**Who and why**
- We sell to integrators who fit out small and mid-size warehouses from our catalogue. Their aisles are too narrow for ordinary trucks, and night shifts lack drivers.
- They need a driverless forklift with a mast that stores pallets from floor to top beam without turning in the aisle.

**Loads and racks**
- 1,500 kg up to 2.5 m; 1,000 kg at 4 m and above; load centre 600 mm.
- Top beams stand at 4.6 m; forks must lift to 4.8 m to clear them.
- Pallets are open-bottomed, 1,000 to 1,100 mm wide and up to 1,200 mm deep. Openings are 100 mm high and lie 140 to 340 mm either side of the middle.
- A stored pallet may stand at most 50 mm outside the rack's face, at every rated load.

**Site**
- Aisles 1,750 mm between racks; doors 3.5 m high.
- Empty mass at most 3,500 kg.
- Dry indoor concrete, slopes to 2%, crossing 5 mm steps and 30 mm joints on the move.

**Performance**
- Travel 1 m/s loaded; lift 0.15 m/s with 1,500 kg.
- Three hours between charges at 25 pallets an hour, each lifted to 2.5 m, with 40 m driven per pallet. It charges itself.

**Safety**
- ISO 3691-4 for driverless trucks. People may walk in the aisle.
- Stable on a 4% slope with any rated load, after ISO 22915-3.

**Business**
- 150 a year.
- Making cost under €45,000.
- Covers must come off for service without dismantling the mast.
- Processes and suppliers are open.

---

**Nothing may turn in the aisle**

A 1,200 mm load in a 1,750 mm aisle decides the layout. With 50 mm of air at each rack I have 1,650 mm for load and machine together.

A counterbalanced truck carries the load ahead of its wheels and keeps only 450 mm for its body. With the wheels 100 mm behind the forks' face and its centre of mass 250 mm behind them, it needs 1,500 × 700 / 250 = 4,200 kg to balance. The limit is 3,500 kg. So the load must travel over the wheelbase and move out only to be stored.

Telescopic forks on a fixed mast would do that, but at 1,220 mm of travel they put 14.7 kN × 1.82 m = 27 kN m on the carriage. If the whole mast slides out instead, the carriage sees the load centre only: 14.7 × 0.6 = 8.8 kN m. I take the sliding mast.

The base becomes an E: three legs with two slots, into which the forks sink. A pallet travels above the 270 mm deck, between guides 1,155 mm apart. The outline is 1,650 mm long and 1,544 mm wide over the stop buttons. Even across its cut-off corners it measures about 2 m, so a differential drive could not turn in the aisle. Two steered wheels let the robot run sideways, legs toward the rack.

**Wheels on an uneven floor**

Two drive units stand in the outer legs and five castors carry the rest. Each drive wheel hangs on a swing plate with two springs of 0.88 kN. They act 571 mm from the pivot and the wheel 350 mm, so they give 2 × 0.88 × 571 / 350 = 2.9 kN; the unit's own weight brings it to about 3.4 kN. The wheel moves about 12 mm either way. A 110 mm castor disc sinks only 2 mm into a 30 mm joint.

I take the loaded robot at 4,785 kg. Taking 2% for rolling and 2% for slope, it needs 1.9 kN. Two motors with 113 N m at wheels of 100 mm radius give 2.26 kN, at up to 1.26 m/s. Steering has 208:1 and 200 N m. Scrubbing a wide tyre takes about 3.4 kN × 0.8 × 30 mm = 82 N m. A slip ring passes the motor's leads through the steering axis, so steering bends no cable.

Soft springs would lift the tail or nose once the mast reaches out or rises. Two electric jacks therefore run up to the spring arms first. They stop at 0.5 kN, which leaves 3.4 − 0.5 × 573 / 350 = 2.6 kN on each braked wheel.

**A mast that passes the door**

A single stage for 4.8 m would be taller than the door. Two stages of 2,375 mm stroke close to 3,130 mm and bring the fork tops from 88 to 4,838 mm. Chains over wheels in the inner mast move the carriage at twice its speed.

The lifting force is therefore doubled. With about 230 kg of carriage and forks and 330 kg of inner mast, it is (2 × 1,730 + 330) × 9.81 = 37 kN. A hydraulic cylinder would need pump, tank and oil on a moving mast; I choose a 50 × 10 ball screw inside a square push tube. It needs 37 kN × 10 mm / 2π / 0.9 = 65 N m, or 26 N m at the motor through 2.5:1. The 5 kW servo gives 32 N m at 1,500 rpm, which lifts the forks at 0.2 m/s. At full height only 1,000 kg is allowed, so the screw carries 27 kN over 2.5 m. With a 43 mm core and hinged ends it would buckle at 55 kN.

Each chain pulls 8.5 kN; a 16B-1 chain breaks at 60 kN. The load hangs 709 mm ahead of the chains and puts 14.7 × 709 / 385 / 2 = 13.5 kN on each carriage roller, which is rated at 42 kN. The uprights are sawn mast channel, 120 × 45 × 15 mm.

**Reaching without tipping**

The mast stands on two size 45 roller rails with two blocks each, 167 mm apart. The load gives 12 kN m about them, so a front block carries about 45 kN with its share of the weight; it is rated at 93 kN. The rear blocks lift the rails, and 13 dowels a side share that pull with the rail screws. Rail and block seats are milled after welding. A 750 W servo with pinion and rack pushes with 2.15 kN.

At 1,220 mm of reach the forks' face stands 5 mm ahead of the bumpers, and 1,500 kg pulls with 11 kN m about the front castors. I put these as near the tips as they can swivel and fill the rear half of the legs with 24 lead plates, about 605 kg, besides two tail weights and a bar in the left leg. Two more plates over the middle castor keep the empty nose down when it brakes in reverse.

With steel plates, about 420 kg, I estimate that the robot would tip at 2.7% with 1,500 kg at 2.5 m and full reach. The reach would have to end 70 mm early when over 1,300 kg is above 1 m, and the base has no room for more steel. Lead makes the plates 420 × (11.3 / 7.85 − 1) = 185 kg heavier, 1 m behind the front castors, which gives 1.8 kN m. The missing 1.3% takes 45 kN × 0.013 × about 1.6 m = 0.9 kN m. All of it adds 1.8 / (47 × 1.6) = 2.4%, so the robot should stand to about 5% at full reach.

**150 a year**

This number pays for no casting patterns or moulds, and the cost aim says the same. The frame, trolley and carriage are mostly laser-cut S355 plate and sawn sections, welded, with the fits machined. Counterweights are mostly stacked plate; the same laser cuts the two of steel, and the lead ones are bought cut to size. The tail weights are 120 mm thick and are sawn from block. A steel washer 80 mm square under each screw head keeps it from sinking into the lead, and these screws get only 20 N m. Shells are folded sheet. The two mast caps have shapes that sheet does not follow easily, so they are sintered nylon. Motors, rails, rollers, castors, forks and battery are bought.

**Leads and protection**

Three cables follow the reach in an energy chain in the right leg. The carriage's leads run in conduits beside the chains, over the same wheels. A 51.2 V, 100 Ah battery lies in the middle leg and charges through contacts on the flank. Five scanners, five stop buttons and the bumpers act on two channels, through the drivers' torque-off inputs, the main contactor and the lift brake's supply.

**Building and service**

The frame gets castors, drive units, weights, battery and rails. The mast is built apart and run on from the tips; then bolted stops close the rails. The outer shells slide off sideways and the middle one forward, with the mast in place. The battery lifts out ahead of the carriage.

**Check against the brief**

- Payload: lift, chains, rollers and rails hold by calculation. Missed at the front castors: if all but the drive wheels' 2.6 kN each stood on two of them, each would carry 2,130 kg against 2,000 kg standing. The true load is to be measured. They need a standing rating above 2,400 kg, half of the loaded robot, as a slope toward the rack can unload the drive wheels too. The rear type stands 2,600 kg but swings 115 mm about its pivot, and the scanner leaves 97 mm. A castor that is strong enough and swivels in the same place has still to be found: 19 mm farther back, at 47 kN, would use up the 0.9 kN m that lead has to spare. Rolling is open too: on an uneven floor the rigid frame can stand on three castors, with (4,785 − 690) / 3 = 1,365 kg each on average, and the front type may roll with 1,200 kg. The worst load on each must be worked out before new ones are chosen.
- Fork height: met with empty forks, 4,838 against 4,800 mm. How much of these 38 mm mast, chains and forks give way under 1,000 kg has to be calculated.
- Pallets: met for the stated openings; the forks fill 152 to 322 mm either side and are 40 mm thick. The slots fix their spacing, so an 800 mm pallet face is out.
- Pallet within 50 mm of the rack's face: met by calculation at every load. From mid-aisle a pallet would stand 45 mm out, which leaves only 5 mm for an error in the robot's position. As the robot closes up first, it's 45 − 30 = 15 mm for a low pallet and 45 − 15 = 30 mm for a higher one. Over 1,300 kg and above 1 m this takes the full reach that lead allows, without which it would be 115 mm from mid-aisle; there the 4% test decides.
- Aisle: met, 1,650 mm. Pallets 45 mm out on both sides would leave only 5 mm of air each, so the controller lets the robot close up to the rack before the mast reaches out: 30 mm for a pallet at the height of its base, 15 mm for a higher one. That gives 35 mm in passing, and 50 − 15 − 15 = 20 mm between its tips and a low pallet under the one it stores. When it stores a low one, the tips still stop only 5 mm short of the neighbours' line, which is to be tested. Door: met, 3,130 mm.
- Mass: to be weighed; I reckon with 3,285 kg, only 6% under the limit.
- Slope of 2%: met, 1.9 of 2.26 kN.
- Steps and joints: to be tested. A loaded castor standing against a 5 mm step needs about 4.5 kN per tonne to climb, so the robot may not start there. The controller must then back it off for a run-up, which is still to be worked out.
- Travel: met, 1.26 m/s. Lift: met, 0.2 m/s.
- Three hours: to be tested. About 160 kJ a pallet is 1.1 kWh an hour, and 80% of the battery is 4.1 kWh. The same test must show that a pallet takes no more than 3,600 / 25 = 144 s.
- Self-charging: met on the robot, through the flank contacts. The station that they dock with isn't in the model yet and has to be chosen.
- 4% stability: to be tested, at full reach. The empty nose has a thin margin in reverse braking, about 4.1 against 3.1 kN m. Of the 4.1, lead instead of steel in the outer legs gives 150 kg × 9.81 × 0.29 m = 0.4 kN m.
- ISO 3691-4: missed at the leg tips; the rest is to be tested. The closed leg tips mask the scanners straight ahead of the outer legs; small sensors and the bumper watch there. An 80 mm scanner finds no room beside the castor, so safety-rated sensors, ultrasonic ones for instance, must take the small ones' place in each tip. The left one has only 22 mm between its wall and the rail beam. Which sensor fits there, where its evaluating unit goes and how it lets the robot close up to the rack has still to be worked out. Whether they notice a leg and a person lying there belongs to the test. The standard also asks for 0.5 m of free space on either side of the path, and the aisle leaves 50 mm. That makes it an operating hazard zone, whose marking, speed and access must be settled with the buyer before release.
- Service: met, the shells come off with the mast in place. The mast's covers slide off upward, though, and need about 5.8 m of headroom, which the buyer has still to confirm.
- Cost: not costed; parts and shop hours have yet to be added up against €45,000. Plate, sawn sections, folded sheet and bought drives serve it.

The model that follows has no stronger front castors or safety-rated tip sensors yet. Please don't release it before both are in.

design.py (build123d, millimetres) builds the pieces and their assembly, and ends with product, the parts list, where each made piece names the folder of its shop programs. Its other words: bodies: what moves as one, the first standing still; joins: how the copies of a body hold; joints: a tree, each at 0 in the pose drawn; stops: copies that meet at the end of a range; couples: gears, screws, belts and cables; rolls: how it runs on the floor; springs: their two ends; cables: drawn only; order: each copy with the way it comes from, and how far; show: about six seconds of the product at work; along: threaded on before the wire is fixed; carries: the load of its use; yearly: how many are made in a year; spec: the ratings, loads, sizes and flows of such a product; drives: what moves each axis; tools: tool points with their payload; tolerances: datums, sizes and fits that matter, by piece. Part 1 of 6:

FILE: design.py
"""Very-narrow-aisle pallet robot: an E-shaped base on two steered wheels and five castors, and a two-stage mast that reaches along its legs."""

import math

from build123d import *


# The base has its datum on the floor, midway between the leg tips. The mast has its own, under the front of the inner
# uprights, and each drive unit has its own, under the steering axis. Sizes are those of the right-hand side.

# ---- Stock
HEAVY = 25  # frame plate
PLATE = 20
LIGHT = 15
SHEET = 3  # shells and guards
SKIN = 2  # covers of the mast
LEAD_IN = 0.5  # chamfer at the mouth of each fit
GRIP = 0.04  # interference of a pressed pin or a taper bearing's cup
RING_GRIP = 0.02  # of a ball bearing's outer ring, N7
JOURNAL_GRIP = 0.01  # of its inner ring, k6
DOWEL_GRIP = 0.01  # of a rail's dowel, m6

# ---- Base, outside
SOLE_Z = (20, 20 + HEAVY)
FRAME_Z = SOLE_Z[1]
SKIRT_Z = 52
FLANK_Z = 60  # lower edge of the flanks; the rear scanners look out under it
DECK_Z = 270
LID_Z = DECK_Z - SHEET
MIDDLE_X = 115
LEG_X = 330
TIP_X = 552
SIDE_X = 730
TAIL_X = 545
SHOULDER_Y = 255
HAUNCH_Y = 1450
REAR_Y = 1610
BEVEL = 30  # along the top of the slanted walls
WALL_R = 7
NOTCH_W = 48
NOTCH_Y = 150
NOTCH_Z = 132
APRON_Z = 103  # lower edge of the walls in the slots
BUMPER_W = 20
BUMPER_H = 21
BUMPER_SEAM_X = 450
BUMPER_END_Y = 270
SOLE_LEG_X = 325
SOLE_RIM = [(554, 0), (746, 262), (746, 1446), (552, REAR_Y)]
SOLE_R = 12
SLOT_FLOOR_Y = 700
STRIP_X = 483
STRIP_W = 90
STRIP_Z = (255, LID_Z)
STRIP_START_Y = 25
STRIP_RELIEF = (540, 810, 7)  # over the drive unit: from, to, depth
WINDOW_W = 70
WINDOW_Y = (28, 1280)
LID_STEP = (386, 975)  # x and y of the lid's wider opening beside the mast
MIDDLE_WINDOW_W = 62
MIDDLE_WINDOW_END_Y = 1147
MIDDLE_STRIP_HOLES = 18, (38, 1125)  # a pair at either end of the window: x, and y of the screws in front and of the vents over the battery
STRIP_POST_W = 60
GUIDE = (25, 450, 65)
GUIDE_TAB = (15, 20)  # at either end of its foot plate: width, length
GUIDE_R = 20
GUIDE_NOTCH = (330, 350, 5)  # from, to, depth
GUIDE_X = 590
GUIDE_Y = (125, 785)
GUIDE_SCREW_Y = (100, 300)
GUIDE_COUNTERBORE = (14, 11)
GUIDE_BAR = (30, 104)  # width, start
GUIDE_HOLES = [(22, 45), (26, 10), (76, 10), (350, 10), (390, 10), (426, 10), (426, 45)]
GUIDE_PORTS = [(145, 10), (185, 10), (225, 10), (265, 10)]
LENS_W = 20
LONG_LENS = 155
SHORT_LENS = 122
LENS_T = 9
LENS_RISE = SHEET + 1
LENS_FLANGE = (42, 10, 5)  # width, length beyond the window, corner
LENS_POCKET = (20, 102, 5, 4)  # room for the diodes: width, length, corner, depth
LIGHT_BOARD = (40, 110)
LIGHT_BOARD_HOLES = [(-15, -40), (15, 40)]
BOARD_T = 1.6
UPPER_EYES = {1: (459, 200), -1: (372, 208)}  # x and z on the right and the left tip
LOWER_EYE = (398, 100)
NOSE_SCREW_Z = 172
TIP_SCREW_X = 457
SIDE_SCREW_Z = 234
SIDE_SCREW_Y = (70, 185, 445, 580, 700, 875, 1020, 1140, 1210)
CHARGER = (956, 93)  # y and z on the right-hand wall, as the next four
MAIN_SWITCH = (985, 156)
CHARGE_PORT = (1211, 107)
START_BUTTON = (1279, 105)
BASE_STOP = (1340, 110)
LEFT_STOP = (340, 110)  # on the left-hand wall, near the tip

# ---- Frame
BEAM_X = (369, 369 + HEAVY)
SPINE_X = (MIDDLE_X - SHEET - PLATE, MIDDLE_X - SHEET)
BEAM_START_Y = 25
SPINE_START_Y = 48
BACK_Y = (1582, 1582 + HEAVY)  # rear beam
DUCT_Z = 235  # the looms cross the slots above the rear beam
BULKHEAD_Y = (250, 912, 1340)
BULKHEAD_X = 665  # the looms run outside it
PARTITION_Y = (330, 1218)
SEAT_Z = (160, 160 + HEAVY)
FRONT_CASTOR = (478, 104)  # as near the tip as it can swivel: the loaded mast tips about it
REAR_CASTOR = (522, 1463)
MIDDLE_CASTOR_Y = 225
CASTOR_D = 110
# Each disc of a castor rolls by itself, so it scrubs only over its own width as the castor swivels
FRONT_TREAD = (20, 2, 22.5, 188)  # trail, discs a side, width of a disc, diameter of the well
REAR_TREAD = (36, 3, 20, 236)
CASTOR_HOLES = 100
CASTOR_ARCH = (136, 116)  # in the bulkheads: width, top
WEIGHT_LAYERS = 8
WEIGHT = (270, 398)
WEIGHT_AT = (531, 1139)
WEIGHT_HOLES = [(17, -140), (17, 140)]
WEIGHT_WASHER = 80  # side
MIDDLE_WEIGHT = (178, 338)
MIDDLE_WEIGHT_Y = 1410
MIDDLE_WEIGHT_HOLES = [(0, -115), (0, 55)]  # between the battery's cables
NOSE_WEIGHT = (178, 278)  # over the middle castor: it keeps the empty robot's nose down when it brakes in reverse
NOSE_WEIGHT_Y = 189
NOSE_WEIGHT_LAYERS = 2
NOSE_WEIGHT_HOLES = [(-55, -69), (55, -69)]
TAIL_WEIGHT = (119, 249), (-120, 0), (52, 265)  # x, y from the rear beam, z
TAIL_WEIGHT_HOLES = [(143, 170), (231, 170)]
SIDE_WEIGHT = (30, 125), (300, 1580)  # in the left leg, where the right one has the energy chain: bar, y
BATTERY = (176, 760, 195)
BATTERY_Y = 811  # it lifts out ahead of the carriage
BATTERY_EYES = (-250, 250)
FLOOR_CAMERA_Y = 379
WALL_STOP = (SIDE_X - SHEET - BULKHEAD_X, 15, 25)
SCANNER = (80, 65, 33)  # diameter, height, and height of its beam
FRONT_SCANNER = (374, 193)  # upright, behind the notch: it looks ahead and across the slot
REAR_SCANNER = (684, 1412, 87)  # hanging: it looks along the flank, aside and behind
SCANNER_SHELF_T = 12
TAIL_SCANNER_Y = REAR_Y - SCANNER[0] / 2  # upright, in the middle of the tail: it looks behind, over the bumper
SCANNER_BAY = (92, 115)  # round it: width, top
SCANNER_SLIT = (500, 26)  # for its beam, through the rear beam and its cover

# ---- Reach
REACH = 1220  # it brings the forks' heels 5 ahead of the bumpers
RAIL_Z = 244
RAIL_Y = (BEAM_START_Y, 1578)
RAIL_W = 45
RAIL_H = 38
RAIL_TAPE = (30, 0.5)
RAIL_PITCH = 52.5
RAIL_DOWEL = (10, 50, 13)  # diameter, length, depth in the beam; shut in under the rail's tape, the dowels hold the rail down where the rear block lifts it
BLOCK = (60, 153, 86)
BLOCK_Y = (47, 214)  # on the mast
BLOCK_HOLES = 60
BLOCK_SEAT = (110, 1, 8)  # milled in the welded trolley: length, depth, corner
RAIL_SEAT = 3.5  # depth, milled in the welded frame; the rail lies on its shoulder
RAIL_X = BEAM_X[0] + RAIL_SEAT
THRUST_KEY = (18, 130, 8)
BUFFER_H = 12
OVERRUN = 4  # into the buffers, until steel meets steel
LEDGE_Z = 176  # of the slot panels; rail stops, dogs and the panels' screws lie between it and the blocks
PANEL_TOP_Z = 210
PANEL_SCREW_Z = 189
DOG = (51, 50)  # from the cheek, and along it
DOG_AT = (95, 181)  # its front on the mast, and its underside
RAIL_STOP = (30, 45)  # width, front end
RAIL_STOP_HORN = (28, 39, 20)  # from and to, measured from the beam, and the length of its root
RAIL_STOP_Z = LEDGE_Z + 1 + PLATE / 2
FRONT_BUFFER_X = 353
HOME_STOP = (HEAVY, BUFFER_H - OVERRUN, 40)
HOME_STOP_Z = 190
REACH_SWITCH = (12, 28, 17)  # thread, and its length inside and outside the rail beam's outer face
REACH_SWITCH_AT = (113, 1494), 210  # y and z; a block passes it 3 away, over the last 80 to either end, which leaves room to brake from full speed
TRAIL = (32, 25, 50)  # energy chain: width, height, radius
TRAIL_END = (20, 3.5, 2.5)  # its brackets: length, wall, floor
TRAIL_X = (LEG_X + SHEET + BEAM_X[0]) / 2
TRAIL_Y = (920, 242)  # its ends on the base and on the mast
TRAIL_BEND_Y = 905
CABLE_CORNER = (250, 262)  # x and y from which the bridge's corner and the right cheek's give way to the trailing cables
TRAIL_BEND_Z = FRAME_Z + TRAIL[1] / 2 + TRAIL[2]
MODULE = 2.5  # rack and steering gears
BACKLASH = 0.15
RACK_X = -141  # pitch line
RACK = (25, 25)
RACK_TEETH = 163
REACH_TEETH = 40
REACH_AXIS = (RACK_X - MODULE * REACH_TEETH / 2, 229)  # on the mast
REACH_FOOT_Z = (88, 88 + HEAVY)
REACH_FOOT = (72, 110)  # from the shaft to its end over the rack, width
REACH_BEARING_Z = 94
REACH_SPIGOT = 50
REACH_PINION_Z = 47

# ---- Drive unit
DRIVE = (530, 660)
WHEEL_D = 200
WHEEL_W = 80
WHEEL_WINDOW = (WHEEL_W + 10, 164, 12)  # in the steering gear
LEAD_WAY = (36, 106)  # in the steering gear, beside the tyre: width, end
BRACKET_X = (56, 56 + HEAVY)
BRACKET_W = 160
BRACKET_TONGUE = (87, 178)  # it stands in the foot's open side: width, top
FOOT_D = 246  # the bracket's foot is a ring round the tyre
FOOT_T = PLATE - 1  # faced after welding
FOOT_WINDOW = (-54, 45), 168  # x and length; on the far side it has room to slip the bracket over the gearbox's spigot
FOOT_THROAT = (58, 104)  # for the gearbox's flange: end, width
FOOT_PCD = 224
DRIVE_SPIGOT = 120
STEER_SPIGOT = 40
DRIVE_PCD = 140
GEAR_Z = (180, 202)
STEER_TEETH = 104
IDLER_TEETH = 44
STEER_PINION_TEETH = 20
IDLER_Y = -MODULE * (STEER_TEETH + IDLER_TEETH) / 2
STEER_PINION_Y = IDLER_Y - MODULE * (IDLER_TEETH + STEER_PINION_TEETH) / 2
SLEW = (115, 240, 28)
SLEW_Z = 200
SLEW_PCD = (139, 217)
SLEW_HOLES = 12  # in each ring
SLEW_COUNTERBORE = (14, 8.6)
SLIP_RING = (108, 84)  # in the bearing's bore: diameter, and that of its neck in the swing plate
SLIP_RING_Z = (205, 213)  # its rotor
SLIP_RING_PCD = 97
SLIP_RING_BOX = (18, 24, 6)  # where the fixed leads enter: offset in x and y, side, height
SLIP_RING_DOG = (10, 5)  # on the tyre guard, in a radial slot of the rotor: width, height
BEARING_SHIM = 1
SWING_Z = (229, 229 + LIGHT)
PIVOT = (-350, 72)  # y and z; low, so that braking hardly unloads the wheel
SWING_CHEEK_X = 69.5
PIVOT_LUG_X = 87.5
GEAR_PLATE_Z = (163, 163 + LIGHT)
IDLER_BEARING_Z = 183
IDLER_PILOT = 6
SPRING_AT = (62, 221)
SPRING = dict(wire=6.5, outer=58, active_coils=8, free_length=158, fitted_length=105)  # 0.88 kN each; with the unit's weight 3.4 kN on the wheel
SPRING_SLEEVE = (18, 2.5)
SPRING_BOSS = 38
SPRING_FLANGE = 8
ARM = (80, (124, 240), (SWING_Z[0] - HEAVY, SWING_Z[0]))  # half width, y, z
SWING_GAP = 21  # to either stop, at the springs; 12 at the wheel
SHELF_Z = (ARM[2][0] - SWING_GAP - PLATE, ARM[2][0] - SWING_GAP)
SWING_END_Y = 140
LOCK = (50, 120, 20)  # side, height, rod; it runs up to the spring arm before the mast reaches out or rises, so that the springs can't lift the tail or the nose
LOCK_Y = 223
LOCK_STROKE = 2 * SWING_GAP

# ---- Mast
MAST_Y = 1283
STROKE = 2375
CHANNEL = (120, 45, 15)  # depth, flange, wall
INNER_X = 233  # back of the inner channel
INNER_Z = (55, 3110)
LIP = (80, PLATE)
LIP_X = 225
LIP_START_Z = 160
OUTER_X = 283
OUTER_Y = 98  # its rear flange stands 3 behind the lip
OUTER_Z = (50, 2940)
POST = (60, 140, 8)
POST_Y = 39
POST_Z = (295, 3017)
TIE_Y = POST_Y + POST[1]
TIE_H = 152
OUTER_TIE_Z = (950, 1560, 2230, 2900)
TOP_TIE_FOOT = 2780
INNER_TIE_Z = (690, 1368, 2403)
TIE_PLATE = (175, 8)
TIE_SCREW_X = 72
TIE_SCREW_PITCH = 54
ROLLER_D = 89.4
ROLLER_L = 33
ROLLER_SHIM = 1.8  # chosen at assembly, up to 4: it leaves 0.2 to the bare web at the mast's tightest place
WEAR_PAD = (28, 66, 28)  # depth, height, width
WEAR_PAD_AT = (CHANNEL[0] + PLATE + 0.3 + WEAR_PAD[0] / 2, 3058)  # set 0.3 behind the lip
MAST_STUD = (14, 16.5)  # thread and its length
CARRIAGE_STUD = (20, 21.5)
STUD_PITCH = 1.5
LOW_ROLLER_Z = 105
TOP_ROLLER = (CHANNEL[0] - ROLLER_D / 2, 3062)
CHEEK_Y = (-38, 287)
CHEEK_CLAMPS = [(-10, 150), (250, 150)]  # y and z of the holes that hold it for milling
BRIDGE_Z = (288, 338)
BRIDGE_Y = (-15, 158, 287)
BRIDGE_STEP = (170, 135)  # x and y of the corner that bears a chain's anchor
STOP_LUG = (24, 27, 137)
STOP_X = 220
AXIS_Y = 90  # of column, screw and chain wheels
COLUMN = (60, 3)  # seamless and cold-drawn, its bore within 0.3; after welding a plug of 53.2 must pass
COLUMN_Z = (608, 2985)
COLUMN_VENT = (8, 15, 40)  # in its rear wall, beside the guide bush's track: diameter, x, depth under its top
COLUMN_FLANGE = 12
COLUMN_ANGLES = (20, 160, 200, 340)
HEAD = (126, 80)
CHAIN_X = 142
CHAIN_PITCH = 25.4  # ISO 606 16B-1
CHAIN_LINKS = 205  # an odd number, for a connecting link at each end
FRONT_LINKS = 97  # from the carriage to the sheave
CHAIN_W = 36
CHAIN_H = 21
CHAIN_WRAP = 17  # pitches round a whole wheel
CHAIN_R = CHAIN_WRAP * CHAIN_PITCH / 2 / math.pi
SHEAVE_Z = 3020
LOOM_D = 16  # a corrugated conduit, stretched a little; its cable lies loose in it
LOOM_CORE = 7
LOOM_OFFSET = 30  # from a chain to the looms on either side of it
SHEAVE_RIM = 158  # it stands over the looms, and too near the top bridge to let one out
AXLE_D = (30, 35)  # in the sheave and the column's head, and in the upright
AXLE_RECESS = 5  # of its end, behind the track of the top roller
AXLE_GROOVE = (48, 9, 1.5)  # for its set screw: x, width, depth

# ---- Lift drive
LIFT_MODULE = 3
LIFT_TEETH = (60, 24)
LIFT_MOTOR_Y = AXIS_Y + LIFT_MODULE * sum(LIFT_TEETH) / 2
LEAD = 10
CASE = (208, 302, 86)
CASE_Z = BRIDGE_Z[1] + CASE[2]
CASE_BOLTS = [(s * 86, y) for s in (1, -1) for y in (-86, 88, 178)]  # from the screw's axis
CASE_DOWELS = [(86, 132), (-86, 132)]
DOWEL_SLOT = (10, 8)  # in the cover, for the second one; it points at the first
COVER_T = 14
COVER_BOSS = (116, 33)
THRUST_Z = 352
THRUST = (40, 90, 25.25, 23, 17)  # steep taper roller bearing 31308
STEADY = (50, 90, 21.75, 20, 17)  # taper roller bearing 30210
RACEWAYS = {THRUST: (68, 1.1), STEADY: (76.4, 0.46)}  # a cup's least diameter, and its growth along the axis
CASE_FLOOR = THRUST_Z + THRUST[4] + 2 - BRIDGE_Z[1]
CASE_R = 16
CUP_SHIM = (70, 0.5)  # bore and thickness; chosen at assembly, it sets the taper bearings' play
END_CAP = (75, 7)
GREASE_NIPPLE = (0, -76)
GEAR_ROOMS = [(LIFT_MODULE * (LIFT_TEETH[0] + 4), (0, 0)), (112, (0, LIFT_MOTOR_Y - AXIS_Y))]  # diameter and centre
LIFT_SPIGOT = 110
LIFT_GEAR_H = 46
LIFT_GEAR_Z = THRUST_Z + THRUST[2]
SHOULDER_Z = LIFT_GEAR_Z + LIFT_GEAR_H
NUT_Z = 498
NUT_L = (-16, 96)
SAFETY_NUT = (72, 20)  # under the ball nut; its thread runs clear until the balls fail
NUT_PCD = 93
NUT_ANGLES = (15, 45, 135, 165, 195, 225, 315, 345)  # DIN 69051
SCREW_TOP_Z = 2970
GUIDE_BUSH = (52.6, 13)  # diameter, height
GUIDE_WEB = (29, 2)  # between its two bearings: bore, thickness
GUIDE_Z = SCREW_TOP_Z + 1

# ---- Ball bearings: bore, outside, width
BALL_BEARINGS = {6205: (25, 52, 15), 6304: (20, 52, 15), 6306: (30, 72, 19), 6804: (20, 32, 7)}

# ---- Keys to DIN 6885: width, length, and the radii of their foot and back
STEER_KEY = (6, 20, (6.5, 12.5))
REACH_KEY = (8, 36, (8.5, 15.5))
MOTOR_KEY = (8, 25, (10, 17))
SCREW_KEY = (12, 36, (15, 23))
KEY_PLAY = 0.3  # over a key's back

# ---- Carriage
PAYLOAD = 1500  # kg
FORK = (170, 1070, 40)
FORK_X = 237
FORK_Z = 48
SHANK = (45, 487)  # thickness, top
HOOK = (44, 13.5, 40, 25)  # on the shank's back: width, thickness of its lip, height of its neck, drop of its lip
HOOK_PLAY = 1.5  # in its throat, for the painted hot-rolled plate at its thickest
HOOK_Z = 375
HOOK_SHIFT = 46  # the fork goes in so far outward, and is slid home
FACE_Y = -43  # front of the carriage plate
CARRIAGE_X = 325
CARRIAGE_Z = (300, 560)
ROLLER_PLATE_X = (163, 163 + PLATE)
CARRIAGE_ROLLER_Z = (105, 490)
LEDGE_T = 12
LINK_WAY = (85, 8)  # x and y from which the ledge gives way to a chain's connecting link, which slides in from the inner side
LOOM_SOCKET_Y = -6  # ahead of the link and its cotters
SENSOR_PLATE = (46, 50)
TIP_SENSOR = (8, 40, 6)  # in a fork's tip: thread, length, depth of its axis under the blade's top
FORK_BORE = 5  # for its lead
PALLET_SENSOR_AT = (140, 100)  # x and z, beside a fork's heel
PALLET_CAMERA = (140, 24, 22)  # under the middle of the carriage
CLAMP_Z = SHEAVE_Z - FRONT_LINKS * CHAIN_PITCH  # the chain's first pin
ANCHOR_Z = SHEAVE_Z - (CHAIN_LINKS - FRONT_LINKS - CHAIN_WRAP / 2) * CHAIN_PITCH  # and its last
TONGUE = (25, 15, 12)  # of an anchor, in a connecting link of ISO 606 16B-1: width, thickness, length beyond the pin
CHAIN_PIN_HOLE = 8.5
ANCHOR_BODY = (24, 14, 48)  # thickness, and its top and bottom under the pin
ANCHOR_ROD = (12, 220, 20)  # thread, length, depth in the anchor; its nuts take up 80 of wear
ANCHOR_WASHER = (24, 3)  # rubber: it keeps the load sensor seated while the chain is slack
LOAD_SENSOR = (26, 12)

# ---- Mast covers
COVER = [(360, 62), (360, 0), (442, 0), (480, 52), (480, 230), (360, 230), (360, 204)]
COVER_R = 4
COVER_Z = (277, 3028)
CAP_H = 75
RIB_T = 12
RIB_Z = range(787, 3012, 556)
COVER_SCREW_X = 373
CAP_SCREW_Z = 3062
CAP_SIDE_SCREW_Y = 212
CAP_CAMERA = (145, 3072)
CAP_EYE = (34, 3062)
BUTTON_PLATE = (143, 184, 4)
BUTTON_AT = (130, 1166)
MAST_STOP_Z = 1207
RESET_Z = 1115
HOOD = (300, 320)  # half width, rear
HOOD_Z = (345, 1565)
HOOD_TOP_Z = HOOD_Z[1] + 8
HOOD_STOP = (200, 260)  # the stop button for the rear, on the hood's top
PANEL_Z = (1575, 3060)
CONTROL_Y = TIE_Y + PLATE + 6
LEAD_WINDOW = (36, 240), (262, 1220)  # in the control plate: size and middle
LOOM_WINDOW = (140, 50), (135, 1291)
WINDOW_R = 12
LEAD_D = 6  # the height encoder's
CLIP_REACH = 8  # from a cable clip's screw to the cable
POWER_BOARD = (160, 100)
POWER_TERMINALS = [(-48, -48), (45, -48), (-48, 48), (0, 48)]  # supply and buses, brake, computer, safety controller
POWER_BOARD_HOLES = [(x, y) for x in (-72, -24, 24, 72) for y in (-44, 44)]

UP, DOWN, RIGHT, LEFT, BACK, FRONT = (0, 0, 1), (0, 0, -1), (1, 0, 0), (-1, 0, 0), (0, 1, 0), (0, -1, 0)
SIDES = (1, -1)
CUT = Mode.SUBTRACT
ON = (Align.CENTER, Align.CENTER, Align.MIN)
PITCH = {3: 0.5, 4: 0.7, 5: 0.8, 6: 1, 8: 1.25, 10: 1.5, 12: 1.75, 16: 2}
CLEAR = {3: 3.4, 4: 4.5, 5: 5.5, 6: 6.6, 8: 9, 10: 11, 12: 13.5, 16: 17.5}


# ==== Features

def seat(point, axis=UP):
    """A place on a face; its z is the axis that points out of the face."""
    across = (1, 0, 0) if axis[2] or not axis[1] and not axis[0] else (-axis[1], axis[0], 0)
    return Location(Plane(point, x_dir=across, z_dir=axis))


def mirrored(places):
    """The same seats on the left-hand side."""
    planes = [Plane(p) for p in places]
    return [seat((-p.origin.X, p.origin.Y, p.origin.Z), tuple(round(v, 9) for v in (-p.z_dir.X, p.z_dir.Y, p.z_dir.Z))) for p in planes]


def both(places):
    return [*places, *mirrored(places)]


def within(frames, places):
    return [f * p for f in frames for p in places]


def ring(pcd, angles, z=0, axis=UP, centre=(0, 0)):
    return [seat((centre[0] + pcd / 2 * math.cos(math.radians(a)), centre[1] + pcd / 2 * math.sin(math.radians(a)), z), axis) for a in angles]


def square(centre, w, h=None):
    return [(centre[0] + i * w / 2, centre[1] + j * (h or w) / 2) for i in SIDES for j in SIDES]


def span(centre, size):
    return centre - size / 2, centre + size / 2


def symmetric(half):
    """A whole outline from its right-hand half."""
    return [*half, *[(-p[0], *p[1:]) for p in reversed(half)]]


def block(x, y, z, mode=Mode.ADD):
    with Locations((sum(x) / 2, sum(y) / 2, sum(z) / 2)):
        Box(abs(x[1] - x[0]), abs(y[1] - y[0]), abs(z[1] - z[0]), mode=mode)


def outline(points, radius=0):
    """A sketch through corners (u, v), or (u, v, radius of that corner)."""
    with BuildSketch() as sketch:
        with BuildLine():
            Polyline(*[p[:2] for p in points], close=True)
        make_face()
        for p in points:
            if r := p[2] if len(p) > 2 else radius:
                fillet(sketch.vertices().sort_by_distance((*p[:2], 0))[0], r)
    return sketch.sketch


def rounded(u, v, radius=0):
    return outline([(u[0], v[0]), (u[1], v[0]), (u[1], v[1]), (u[0], v[1])], radius)


def prism(sketch, axis, reach, mode=Mode.ADD):
    """Extrudes a sketch along "x" (its u, v are y, z), "y" (x, z) or "z" (x, y) between two coordinates."""
    plane = {"x": Plane.YZ.offset(reach[0]), "y": Plane.XZ.offset(-reach[0]), "z": Plane.XY.offset(reach[0])}[axis]
    extrude(plane * sketch, amount=reach[1] - reach[0], dir={"x": RIGHT, "y": BACK, "z": UP}[axis], mode=mode)


def bent(points, t, r):
    """The section of a folded strip: one face runs through the points, the metal lies to their left, r is the inside radius."""
    path = [Vector(*p) for p in points]
    ways = [(b - a).normalized() for a, b in zip(path, path[1:])]
    left = [Vector(-w.Y, w.X) for w in ways]
    with BuildSketch() as sketch:
        with BuildLine():
            for depth in (0, t):
                last = path[0] + left[0] * depth
                for k, corner in enumerate(path[1:-1]):
                    turn = math.atan2(ways[k].cross(ways[k + 1]).Z, ways[k].dot(ways[k + 1]))
                    radius = r + t if turn > 0 else r
                    back = radius * math.tan(abs(turn) / 2)
                    start, end = corner - ways[k] * back + left[k] * depth, corner + ways[k + 1] * back + left[k + 1] * depth
                    Line(last, start)
                    TangentArc(start, end, tangent=ways[k])
                    last = end
                Line(last, path[-1] + left[-1] * depth)
            Line(path[0], path[0] + left[0] * t)
            Line(path[-1], path[-1] + left[-1] * t)
        make_face()
    return sketch.sketch


def inset(points, gaps):
    """The corners of an open polyline whose edges are moved to their left, each by its gap."""
    path = [Vector(*p) for p in points]
    ways = [(b - a).normalized() for a, b in zip(path, path[1:])]
    starts = [p + Vector(-w.Y, w.X) * g for p, w, g in zip(path, ways, gaps)]
    corners = [p + w * ((q - p).cross(v).Z / w.cross(v).Z) for p, w, q, v in zip(starts, ways, starts[1:], ways[1:])]
    return [(c.X, c.Y) for c in corners]


def turned(profile, mode=Mode.ADD):
    """Revolves corners (diameter, z) about the z axis."""
    revolve(Plane.XZ * outline([(d / 2, z) for d, z in profile]), Axis.Z, mode=mode)


def disc(d, z, at=(0, 0), mode=Mode.ADD):
    with Locations((*at, min(z))):
        Cylinder(d / 2, abs(z[1] - z[0]), align=ON, mode=mode)


def drill(places, d, depth, start=0):
    """Holes into the face of each seat, from start below it."""
    with Locations(*[p * Pos(0, 0, -start - depth) for p in places]):
        Cylinder(d / 2, depth, align=ON, mode=CUT)


def tap(places, size, depth, start=0):
    """Blind tapped holes; the tap drill goes two pitches deeper."""
    drill(places, size, depth, start)
    drill(places, size - PITCH[size], depth + 2 * PITCH[size], start)


def countersink(places, size, depth):
    """Clearance holes for ISO 10642 screws."""
    drill(places, CLEAR[size], depth)
    with Locations(*[p * Pos(0, 0, -0.62 * size) for p in places]):
        Cone(size / 2, 1.12 * size, 0.62 * size, align=ON, mode=CUT)


def fit(places, d, depth, through=False):
    """Reamed or bored holes with a lead-in; a through hole has one at either end."""
    drill(places, d, depth)
    mouths = [*places, *[p * Pos(0, 0, -depth) * Rot(180, 0, 0) for p in places if through]]
    with Locations(*[p * Pos(0, 0, -LEAD_IN) for p in mouths]):
        Cone(d / 2, d / 2 + LEAD_IN, LEAD_IN, align=ON, mode=CUT)


def keyway(size, z):
    """A hub's keyway to DIN 6885, toward +x."""
    block((0, size[2][1] + KEY_PLAY), span(0, size[0]), z, CUT)


def key_section(width, length, x, z, mode):
    """A round-ended key or its seat in a shaft, along z."""
    with BuildSketch() as sketch:
        with Locations((0, z)):
            SlotOverall(length, width, rotation=90)
    prism(sketch.sketch, "x", x, mode)


def teeth(module, count):
    """The outline of a 20 degree spur gear with a tooth on +x."""
    pitch_r, angle = module * count / 2, math.radians(20)
    base, tip, root = pitch_r * math.cos(angle), pitch_r + module, pitch_r - 1.25 * module
    low = max(base, root + 0.3 * module)
    roll = lambda r: math.tan(a := math.acos(base / r)) - a
    half = lambda r: (math.pi * module - BACKLASH * 2) / 4 / pitch_r + roll(pitch_r) - roll(r)
    foot = half(low) + 0.22 * module / root
    at = lambda r, a: (r * math.cos(a), r * math.sin(a))
    with BuildLine() as tooth:
        for s in SIDES:
            Line(at(root, s * foot), at(low, s * half(low)))
            ThreePointArc(*[at(r, s * half(r)) for r in (low, (low + tip) / 2, tip)])
        Line(at(tip, half(tip)), at(tip, -half(tip)))
        Line(at(root, foot), at(root, 2 * math.pi / count - foot))
    with BuildSketch() as sketch:
        make_face([edge.rotate(Axis.Z, 360 * k / count) for k in range(count) for edge in tooth.edges()])
    return sketch.sketch


def other_hand(part):
    with BuildPart() as copy:
        add(mirror(part, Plane.YZ, mode=Mode.PRIVATE))
    return copy.part


# ==== Layout

MAST = Pos(0, MAST_Y, 0)
DRIVES = [Pos(s * DRIVE[0], DRIVE[1], 0) for s in SIDES]
TURNS = [Rot(0, 0, 0), Rot(0, 0, 180)]  # the motors of both drive units point outward
STEERED = [d * t for d, t in zip(DRIVES, TURNS)]
STEER_MOTORS = [d * Pos(0, STEER_PINION_Y, GEAR_PLATE_Z[0]) * t for d, t in zip(DRIVES, TURNS)]
AXLE = seat((0, 0, WHEEL_D / 2), RIGHT)
SCREW_AXIS = MAST * Pos(0, AXIS_Y, 0)
CASTORS = [*[(s * FRONT_CASTOR[0], FRONT_CASTOR[1]) for s in SIDES], (0, MIDDLE_CASTOR_Y), *[(s * REAR_CASTOR[0], REAR_CASTOR[1]) for s in SIDES]]
TREADS = 3 * [FRONT_TREAD] + 2 * [REAR_TREAD]
WALL = [(LEG_X, BEAM_START_Y - 1), (LEG_X, 0), (TIP_X, 0), (SIDE_X, SHOULDER_Y), (SIDE_X, HAUNCH_Y), (TAIL_X, REAR_Y), (LEG_X, REAR_Y)]


def on_wall(k, along, z, depth=0):
    """A seat on the outside of the k-th face of the right-hand wall, or depth inside it."""
    a, b = Vector(*WALL[k]), Vector(*WALL[k + 1])
    way = (b - a).normalized()
    out = Vector(way.Y, -way.X)
    return seat(tuple(a + way * along - out * depth + Vector(0, 0, z)), tuple(out))


def on_side(at):
    return on_wall(3, at[0] - SHOULDER_Y, at[1])


FRONT_SLANT, REAR_SLANT = math.dist(*WALL[2:4]), math.dist(*WALL[4:6])
LONG_LIGHTS = [on_wall(2, 28, 146, SHEET), on_wall(3, HAUNCH_Y - SHOULDER_Y - 38, 171, SHEET)]
SHORT_LIGHTS = [on_wall(2, FRONT_SLANT - 34, 173, SHEET)]
LIGHTS = [*both(LONG_LIGHTS), *both(SHORT_LIGHTS)]
WALL_STOPS = [on_wall(2, 150, FRAME_Z, SHEET + WALL_STOP[1] / 2),
              seat((BULKHEAD_X + WALL_STOP[0] / 2, BULKHEAD_Y[0] + HEAVY - WALL_STOP[1] / 2, FLANK_Z + 2), BACK)]
SCANNERS = both([seat((*FRONT_SCANNER, FRAME_Z))]) + both([seat(REAR_SCANNER, DOWN)]) + [seat((0, TAIL_SCANNER_Y, FRAME_Z))]
SCANNER_TAPS = [seat((0, s * 25, 0), DOWN) for s in SIDES]
FRONT_SCANNER_SCREWS = within(SCANNERS[:2], [p * Pos(0, 0, HEAVY) for p in SCANNER_TAPS])
REAR_SCANNER_SCREWS = within(SCANNERS[2:4], [p * Pos(0, 0, SCANNER_SHELF_T) for p in SCANNER_TAPS])
TAIL_SCANNER_SCREWS = within(SCANNERS[4:], [p * Pos(0, 0, HEAVY) for p in SCANNER_TAPS])
SLIT_Z = span(FRAME_Z + SCANNER[2], SCANNER_SLIT[1])
TAIL_SCREW = on_wall(5, 95, 110)
EYES = {s: [seat((UPPER_EYES[s][0], 0, UPPER_EYES[s][1]), FRONT), seat((LOWER_EYE[0], 0, LOWER_EYE[1]), FRONT)] for s in SIDES}
UPPER_EYE_SEATS = [EYES[1][0], *mirrored(EYES[-1][:1])]
LOWER_EYE_SEATS = both(EYES[1][1:])
TIP_SCREW = seat((TIP_SCREW_X, 0, NOSE_SCREW_Z), FRONT)
NOSE_SCREW = seat((0, 0, NOSE_SCREW_Z), FRONT)
SIDE_SCREWS = [seat((MIDDLE_X, y, SIDE_SCREW_Z), RIGHT) for y in SIDE_SCREW_Y]
CHARGER_SCREWS = [seat((SIDE_X - SHEET, CHARGER[0] + s * 86, CHARGER[1]), LEFT) for s in SIDES]
GUIDES = [Pos(s * GUIDE_X, y, DECK_Z + SHEET) for s in SIDES for y in GUIDE_Y]
GUIDE_SCREWS = [seat((0, y, GUIDE[2] - GUIDE_COUNTERBORE[1])) for y in GUIDE_SCREW_Y]
TAB_HOLES = [((GUIDE_TAB[0] - GUIDE[0]) / 2, y) for y in (-GUIDE_TAB[1] / 2, GUIDE[1] + GUIDE_TAB[1] / 2)]
TAB_SCREWS = [seat((GUIDE_X + x, start + y, DECK_Z + SHEET)) for start in GUIDE_Y for x, y in TAB_HOLES]
PANEL_SCREWS = [seat((BEAM_X[0] - SHEET, y, PANEL_SCREW_Z), LEFT) for y in range(200, 1461, 315)]
REAR_SCREWS = [seat((x, REAR_Y, z), BACK) for x, z in square((0, 155), 500, 90)]
LINER_HOLES = [seat((12, y, SHEET)) for y in (14, 34)]
LINERS_OUTWARD = [Pos(LEG_X, 0, FRAME_Z), Pos(-MIDDLE_X, 0, FRAME_Z)]  # the web stands on their +x side
LINERS_INWARD = [Pos(-LEG_X, 0, FRAME_Z), Pos(MIDDLE_X, 0, FRAME_Z)]
LINER_SCREWS = both(within(LINERS_OUTWARD, LINER_HOLES))
STRIP_SCREWS = [seat((STRIP_X, y + HEAVY / 2, LID_Z)) for y in BULKHEAD_Y]
GUIDE_BAR_SCREWS = [seat((GUIDE_X, y + HEAVY / 2, LID_Z)) for y in BULKHEAD_Y]
MIDDLE_STRIP_SCREWS = [seat((0, y + PLATE / 2, LID_Z)) for y in PARTITION_Y]
STRIP_POST_SCREWS, STRIP_VENTS = [[seat((s * MIDDLE_STRIP_HOLES[0], y, LID_Z)) for s in SIDES] for y in MIDDLE_STRIP_HOLES[1]]
RAIL_COUNT = int((RAIL_Y[1] - RAIL_Y[0] - 40) // RAIL_PITCH) + 1
RAIL_SEAT_X = RAIL_X - RAIL_H + 17
SHOULDER_OF_RAIL = RAIL_Z - RAIL_W / 2
BLOCK_SHIM = RAIL_X - BLOCK[0] - (OUTER_X + HEAVY - BLOCK_SEAT[1])  # ground to fit: it sets the blocks' gauge and the rack's backlash
RAIL_SCREWS = [seat((RAIL_SEAT_X, sum(RAIL_Y) / 2 + (k - (RAIL_COUNT - 1) / 2) * RAIL_PITCH, RAIL_Z), LEFT) for k in range(RAIL_COUNT)]
RAIL_DOWELS = [seat((RAIL_X, p.position.Y + RAIL_PITCH / 2, RAIL_Z), LEFT) for p in RAIL_SCREWS[1::2] if p.position.Y > MAST_Y + BLOCK_Y[1] - BLOCK[1] / 2 - REACH]  # along the rear block's path
DOG_Y = MAST_Y + DOG_AT[0] - REACH  # at full reach
RAIL_STOP_Y = (RAIL_STOP[1], DOG_Y - BUFFER_H, DOG_Y - OVERRUN)  # front end, buffer's seat, horn
RAIL_STOP_SCREWS = [seat((BEAM_X[0] - RAIL_STOP[0], RAIL_STOP_Y[0] + y, RAIL_STOP_Z), LEFT) for y in range(15, 66, 25)]
RACK_END_Y = MAST_Y + REACH_AXIS[1] + 5.5 * math.pi * MODULE  # a gap faces the pinion
RACK_L = RACK_TEETH * math.pi * MODULE
RACK_AT = Pos(RACK_X, RACK_END_Y - RACK_L, FRAME_Z)
RACK_SCREWS = [seat((13, y, RACK[1])) for y in range(45, 1170, 80)]
BUFFERS = [seat((OUTER_X + HEAVY / 2, BACK_Y[0], 150), FRONT), seat((FRONT_BUFFER_X, RAIL_STOP_Y[1], RAIL_STOP_Z), BACK)]
REACH_SWITCHES = [seat((BEAM_X[1], y, REACH_SWITCH_AT[1]), RIGHT) for y in REACH_SWITCH_AT[0]]
TRAIL_ENDS = [Pos(TRAIL_X, TRAIL_Y[0], FRAME_Z), MAST * Pos(TRAIL_X, TRAIL_Y[1], FRAME_Z + 2 * TRAIL[2])]
TRAIL_SCREWS = [seat((s * 6.5, 0, TRAIL_END[2])) for s in SIDES]
WEIGHT_SCREWS = [seat((WEIGHT_AT[0] + x, WEIGHT_AT[1] + y, FRAME_Z + WEIGHT_LAYERS * HEAVY + SHEET)) for x, y in WEIGHT_HOLES]
MIDDLE_WEIGHT_SCREWS = [seat((x, MIDDLE_WEIGHT_Y + y, FRAME_Z + WEIGHT_LAYERS * HEAVY + SHEET)) for x, y in MIDDLE_WEIGHT_HOLES]
NOSE_WEIGHT_SCREWS = [seat((x, NOSE_WEIGHT_Y + y, SEAT_Z[1] + NOSE_WEIGHT_LAYERS * HEAVY)) for x, y in NOSE_WEIGHT_HOLES]
TAIL_WEIGHT_SCREWS = [seat((x, BACK_Y[1], z), BACK) for x, z in TAIL_WEIGHT_HOLES]
BATTERY_SCREWS = [seat((x, y, FRAME_Z + 4)) for x, y in square((0, BATTERY_Y), 100, BATTERY[1] + 24)]
FLOOR_LIGHTS = [Pos(s * 738, y, FRAME_Z) for s in SIDES for y in (400, 1310)] + [Pos(s * 106, 240, FRAME_Z) for s in SIDES]


def castor_screws(at):
    return [seat((x, y, SEAT_Z[1])) for x, y in square(at, CASTOR_HOLES)]


def unit_screws(size):
    """The two screws in the ears of a boxed electrical unit."""
    return [seat((s * (size[0] / 2 + 8), 0, 4)) for s in SIDES]


# Boxed units, each as its size and its place
WHEEL_DRIVER = (120, 100, 66), [Pos(s * 505, 136, SEAT_Z[1]) for s in SIDES]
REAR_BOX = (80, 150, 66), [Pos(s * 502, 1500, SEAT_Z[1]) for s in SIDES]  # contactor on the right, converter on the left
LEG_MODULE = (130, 40, 56), [Pos(s * 688, 876, FRAME_Z) * Rot(0, 0, 90) for s in SIDES]
FLOOR_CAMERA = (68, 54, 45), [Pos(0, FLOOR_CAMERA_Y, FRAME_Z)]
LIFT_DRIVER = (200, 160, 70), [seat((120, CONTROL_Y, 1050), BACK)]
REACH_DRIVER = (130, 100, 50), [seat((-140, CONTROL_Y, 1050), BACK)]
SAFETY_CONTROLLER = (110, 100, 80), [seat((-140, CONTROL_Y, 1400), BACK)]
COMPUTER = (200, 140, 70), [seat((120, CONTROL_Y, 1400), BACK)]
RESISTOR = (280, 50, 30), [seat((-50, CONTROL_Y, 1512), BACK)]
POWER_BOARD_AT = seat((-140, CONTROL_Y + 10, 1210), BACK)
BASE_UNITS = (WHEEL_DRIVER, REAR_BOX)
MAST_UNITS = (LIFT_DRIVER, REACH_DRIVER, SAFETY_CONTROLLER, COMPUTER, RESISTOR)
BASE_UNIT_SCREWS = [p for size, places in BASE_UNITS for p in within(places, unit_screws(size))]
MAST_UNIT_SCREWS = [p for size, places in MAST_UNITS for p in within(places, unit_screws(size))]
FLOOR_UNIT_SCREWS = [p for size, places in (FLOOR_CAMERA, LEG_MODULE) for p in within(places, unit_screws(size))]
BOARD_SEATS = [POWER_BOARD_AT * Pos(x, y, 0) for x, y in POWER_BOARD_HOLES]

# Drive unit
SLEW_ANGLES = [360 * (k + 0.5) / SLEW_HOLES for k in range(SLEW_HOLES)]
SLEW_INNER_SCREWS = ring(SLEW_PCD[0], SLEW_ANGLES, SWING_Z[1])
SLEW_OUTER_SCREWS = ring(SLEW_PCD[1], SLEW_ANGLES, SLEW_Z + SLEW[2] - SLEW_COUNTERBORE[1])
FOOT_Z = (GEAR_Z[0] - FOOT_T, GEAR_Z[0])
BRACKET_SCREWS = ring(FOOT_PCD, range(30, 360, 60), FOOT_Z[0], DOWN)
BRACKET_DOWELS = ring(FOOT_PCD, (60, 240), GEAR_Z[0])
SLIP_RING_SCREWS = ring(SLIP_RING_PCD, range(0, 360, 90), SWING_Z[1])
IDLER_SCREW = seat((0, IDLER_Y, SWING_Z[1]))
GEARBOX_SCREWS = [AXLE * p for p in ring(DRIVE_PCD, range(0, 360, 60), BRACKET_X[1])]
GEAR_PLATE_SCREWS = [seat((x, y, GEAR_PLATE_Z[0]), DOWN) for x, y in square((0, STEER_PINION_Y), 2 * SWING_CHEEK_X, 78)]
STEER_MOTOR_SCREWS = ring(64, (45, 135, 225, 315), LIGHT)
SPRINGS = [(s * SPRING_AT[0], SPRING_AT[1]) for s in SIDES]
SPRING_Z = SHELF_Z[0] - SPRING["fitted_length"]
SPRING_SCREWS = [seat((*at, SPRING_Z - SPRING_FLANGE), DOWN) for at in SPRINGS]
SPRING_BOSS_H = SPRING["fitted_length"] - SWING_GAP
LOCKS = within(DRIVES, [Pos(0, LOCK_Y, SHELF_Z[0])])
LOCK_SCREWS = [seat((x, y, PLATE)) for x, y in square((0, 0), 34)]
PIVOT_END_X = PIVOT_LUG_X + PLATE / 2


def swing_angle(y, z, rise):
    """The angle at which a point of the swing has risen so far."""
    y, z = y - PIVOT[0], z - PIVOT[1]
    return math.degrees(math.asin((z + rise) / math.hypot(y, z)) - math.atan2(z, y))


SWING = [swing_angle(ARM[1][1], ARM[2][0], -SWING_GAP), swing_angle(SPRING_AT[1] + SPRING_BOSS / 2, SPRING_Z + SPRING_BOSS_H, SWING_GAP)]

# Mast
BLOCK_SCREWS = [seat((OUTER_X, y, z), LEFT) for at in BLOCK_Y for y, z in square((at, RAIL_Z), BLOCK_HOLES)]
BRACKET_BOLTS = [seat((OUTER_X + POST[2], y, z), RIGHT) for y, z in square((POST_Y + POST[1] / 2, 2975), 86, 36)]
REACH_FOOT_SCREWS = [seat((-OUTER_X - HEAVY, REACH_AXIS[1] + y, sum(REACH_FOOT_Z) / 2), LEFT) for y in (-39, -13, 13, 39)]
GUARD_SCREWS = [seat((x, s * (REACH_FOOT[1] / 2 + SHEET), sum(REACH_FOOT_Z) / 2), (0, s, 0)) for s in SIDES for x in (-45, 45)]  # about the reach shaft
REACH_MOTOR_SCREWS = [seat((x, y, BRIDGE_Z[1] + 10)) for x, y in square(REACH_AXIS, 80)]
CASE_SCREWS = [seat((x, y, CASE_Z + COVER_T)) for x, y in CASE_BOLTS]
LIFT_MOTOR_SCREWS = ring(145, (45, 135, 225, 315), CASE_Z + COVER_T + 12, centre=(0, LIFT_MOTOR_Y - AXIS_Y))
NUT_SCREWS = ring(NUT_PCD, NUT_ANGLES, NUT_Z + NUT_L[0], DOWN)
NUT_NIPPLE = seat((0, -55, NUT_L[0] / 2), FRONT)
COLUMN_SCREWS = ring(NUT_PCD, COLUMN_ANGLES, COLUMN_Z[0])
WEAR_PADS = [seat((OUTER_X - LIGHT, *WEAR_PAD_AT), RIGHT)]
WEAR_PAD_SCREWS = [seat((0, s * 18, LIGHT)) for s in SIDES]
ANCHOR_AT = [(s * CHAIN_X, AXIS_Y + CHAIN_R) for s in SIDES]

AXLE_SET_SCREWS = [seat((s * AXLE_GROOVE[0], AXIS_Y + AXLE_D[0] / 2 - AXLE_GROOVE[2] + 16, SHEAVE_Z), BACK) for s in SIDES]
TIE_FRONT_Y = AXIS_Y - COLUMN[0] / 2
TIE_SCREWS = [seat((s * TIE_SCREW_X, -TIE_PLATE[1], k * TIE_SCREW_PITCH), FRONT) for s in SIDES for k in (-1, 0, 1)]
TIE_PLATES = [Pos(0, TIE_FRONT_Y, z) for z in INNER_TIE_Z[1:]]
SHOE_SCREWS = [seat((205, CHANNEL[0] / 2 + s * (CHANNEL[0] - CHANNEL[2]) / 2, INNER_Z[0] - 8), DOWN) for s in SIDES]
TIE_BACK_Y = TIE_Y + PLATE
MAST_STOP_BOTTOM = BRIDGE_Z[1] + STOP_LUG[2] + STROKE
MAST_STOP_SCREWS = [seat((STOP_X, TIE_BACK_Y, MAST_STOP_BOTTOM + z), BACK) for z in (20, 60)]
CONTROL_SCREWS = [seat((s * 270, CONTROL_Y, z - 40), BACK) for s in SIDES for z in OUTER_TIE_Z[:2]]
HOOD_SCREWS = [seat((s * 326, TIE_BACK_Y + SHEET, z - 40), BACK) for s in SIDES for z in OUTER_TIE_Z[:2]]
BACK_SCREWS = [seat((s * 270, TIE_BACK_Y + SHEET, z + 45), BACK) for s in SIDES for z in OUTER_TIE_Z[1:]]
MAST_SWITCH = seat((-STOP_X, TIE_Y, MAST_STOP_BOTTOM - 12), FRONT)  # the stop lug passes it 3 away, 12 before the stop
COVER_SCREWS = [p for z in RIB_Z for p in (seat((COVER_SCREW_X, 0, z), FRONT), seat((420, COVER[4][1], z), BACK))]
CAP_SCREWS = [seat((COVER_SCREW_X + 8, 0, CAP_SCREW_Z), FRONT), seat((COVER_SCREW_X + 8, COVER[4][1], CAP_SCREW_Z), BACK), seat((COVER[4][0], CAP_SIDE_SCREW_Y, CAP_SCREW_Z), RIGHT)]
BUTTON_SEAT = seat((COVER[3][0], *BUTTON_AT), RIGHT)
BUTTON_SCREWS = [seat((x, y, BUTTON_PLATE[2])) for x, y in square((0, 0), BUTTON_PLATE[0] - 24, BUTTON_PLATE[1] - 24)]
BUTTON_SEATS = within([MAST], both([BUTTON_SEAT]))
MAST_STOPS, RESETS = [within(BUTTON_SEATS, [Pos(0, z - BUTTON_AT[1], BUTTON_PLATE[2])]) for z in (MAST_STOP_Z, RESET_Z)]
STOPS = [*MAST_STOPS, on_side(BASE_STOP), *mirrored([on_side(LEFT_STOP)]), MAST * seat((*HOOD_STOP, HOOD_TOP_Z))]
FORK_SCREW = seat((297, FACE_Y + HEAVY, 325), BACK)  # it keeps the fork from sliding off its hook; a spanner reaches it beside the mast
TOP_ROLLERS = both([seat((OUTER_X - CHANNEL[2] - ROLLER_SHIM, *TOP_ROLLER), LEFT)])
LOW_ROLLERS = both([seat((INNER_X + ROLLER_SHIM, OUTER_Y, LOW_ROLLER_Z), RIGHT)])
CARRIAGE_ROLLERS = both([seat((ROLLER_PLATE_X[1] + ROLLER_SHIM, CHANNEL[0] / 2, z), RIGHT) for z in CARRIAGE_ROLLER_Z])
MAST_ROLLERS = within([MAST], [*TOP_ROLLERS, *LOW_ROLLERS])
ROLLERS = [*MAST_ROLLERS, *within([MAST], CARRIAGE_ROLLERS)]
SHEAVES = within([MAST], both([seat((CHAIN_X, AXIS_Y, SHEAVE_Z), RIGHT)]))
LOOM_SOCKETS = both([seat((CHAIN_X + s * LOOM_OFFSET, LOOM_SOCKET_Y, CARRIAGE_Z[1])) for s in SIDES])
SIDE_SENSORS = both([seat((CARRIAGE_X + SKIN, 5, 508), RIGHT)])
PALLET_SENSORS = both([seat((PALLET_SENSOR_AT[0], FACE_Y, PALLET_SENSOR_AT[1]), FRONT)])
FORK_TIP = seat((0, -SHANK[0] - FORK[1], FORK[2] - TIP_SENSOR[2]), FRONT)
FORK_LEAD_Z = FORK_Z + FORK_TIP.position.Z
CAMERA_AT = Pos(0, FACE_Y + HEAVY / 2, CARRIAGE_Z[0])
CAMERA_SCREWS = [seat((s * (PALLET_CAMERA[0] / 2 - 10), 0, -PALLET_CAMERA[2]), DOWN) for s in SIDES]


def clip_at(x, y, z, face, d, side=1):
    """The screw of a clip that holds an upright cable at x; side turns the clip about."""
    return seat((x + side * face[1] * (CLIP_REACH + d / 2), y, z), face) * Rot(0, 0, 90 - 90 * side)


CLIP_Z = [z - 40 for z in OUTER_TIE_Z[1:3]]
LOOM_X = [CHAIN_X + s * (LOOM_OFFSET + 20) for s in SIDES]  # behind the mast, clear of the chain
LOOM_CLIPS = [clip_at(s * x, TIE_Y, z, FRONT, LOOM_D, -s * k) for z in CLIP_Z for s in SIDES for x, k in zip(LOOM_X, SIDES)]
LEAD_LOOP_X = -40
OUTER_LEAD_CLIPS = [clip_at(0, TIE_Y, z, FRONT, LEAD_D, -1) for z in CLIP_Z] + [clip_at(LEAD_LOOP_X, TIE_Y, CLIP_Z[1], FRONT, LEAD_D)]
PLATE_CLIP_AT = (-76, 1345)
PLATE_CLIP = clip_at(PLATE_CLIP_AT[0], TIE_BACK_Y, PLATE_CLIP_AT[1], FRONT, LEAD_D, -1)
INNER_LEAD_CLIPS = [clip_at(0, CHANNEL[0] + PLATE, z, BACK, LEAD_D) for z in INNER_TIE_Z[1:]]


# ==== Frame: one weldment

def make_base_plate():
    slot = MIDDLE_X + BUMPER_W, SOLE_LEG_X - BUMPER_W
    half = [(MIDDLE_X, 0, SOLE_R), (MIDDLE_X, BUMPER_END_Y), (slot[0], BUMPER_END_Y), (slot[0], SLOT_FLOOR_Y, SOLE_R), (slot[1], SLOT_FLOOR_Y, SOLE_R),
            (slot[1], BUMPER_END_Y), (SOLE_LEG_X, BUMPER_END_Y), (SOLE_LEG_X, 0, SOLE_R), *[(*p, SOLE_R) for p in SOLE_RIM]]
    with BuildPart() as plate:
        prism(outline(symmetric(half)), "z", SOLE_Z)
        for at, tread in zip(CASTORS, TREADS):
            disc(tread[3], SOLE_Z, at, CUT)
        for s in SIDES:  # wells for the drive units and their springs
            with BuildSketch(Plane.XY.offset(SOLE_Z[0])):
                with Locations((s * DRIVE[0], DRIVE[1])):
                    Circle(188)
                with Locations((s * DRIVE[0], DRIVE[1] + 150)):
                    RectangleRounded(190, 2 * (BULKHEAD_Y[1] - DRIVE[1] - 150), 15)
                with Locations((s * (BEAM_X[1] - 45), DRIVE[1])):
                    Rectangle(100, 400, mode=CUT)
            extrude(amount=HEAVY, mode=CUT)
            disc(SCANNER[0] + 4, SOLE_Z, (s * REAR_SCANNER[0], REAR_SCANNER[1]), CUT)
        countersink(FRONT_SCANNER_SCREWS + TAIL_SCANNER_SCREWS, 6, HEAVY)
        disc(50, SOLE_Z, (0, FLOOR_CAMERA_Y), CUT)
        for places, size in ((both(WEIGHT_SCREWS) + MIDDLE_WEIGHT_SCREWS, 16), (BATTERY_SCREWS, 8), (within([RACK_AT], RACK_SCREWS), 6), (LINER_SCREWS + FLOOR_UNIT_SCREWS, 5), (within(TRAIL_ENDS[:1], TRAIL_SCREWS), 4)):
            places = [seat((p.position.X, p.position.Y, FRAME_Z)) for p in places]
            tap(places, size, max(2.5 * size, 12)) if size < 8 else drill(places, size, HEAVY)
    return plate.part


def rail_beam(side):
    with BuildPart() as beam:  # it clears the notch and the scanner at its tip
        prism(outline([(BEAM_START_Y, NOTCH_Z + 4), (BULKHEAD_Y[0] - 15, NOTCH_Z + 4, 20), (BULKHEAD_Y[0] - 15, FRAME_Z), (BACK_Y[0], FRAME_Z), (BACK_Y[0], LID_Z), (BEAM_START_Y, LID_Z)]), "x", (0, HEAVY))
        block((0, RAIL_SEAT), (BEAM_START_Y, BACK_Y[0]), (SHOULDER_OF_RAIL, LID_Z), CUT)
        at = lambda places: [seat((HEAVY, p.position.Y, p.position.Z), RIGHT) for p in places]
        for places, size in ((RAIL_SCREWS, 12), (PANEL_SCREWS, 5)):
            drill(at(places), size, HEAVY)
        tap(within([Pos(-BEAM_X[0], 0, 0)], RAIL_STOP_SCREWS), 10, 18, RAIL_STOP[0])
        drill(within([Pos(-BEAM_X[0], 0, 0)], RAIL_DOWELS), RAIL_DOWEL[0], RAIL_DOWEL[2] + 1)  # reamed through the rail, once that is screwed on
        if side > 0:
            prism(rounded((BULKHEAD_Y[2] + 10, BULKHEAD_Y[2] + 74), (0, 80), 12), "x", (0, HEAVY), CUT)  # for the trailing cables
            drill(at(REACH_SWITCHES), REACH_SWITCH[0], HEAVY)
    return beam.part
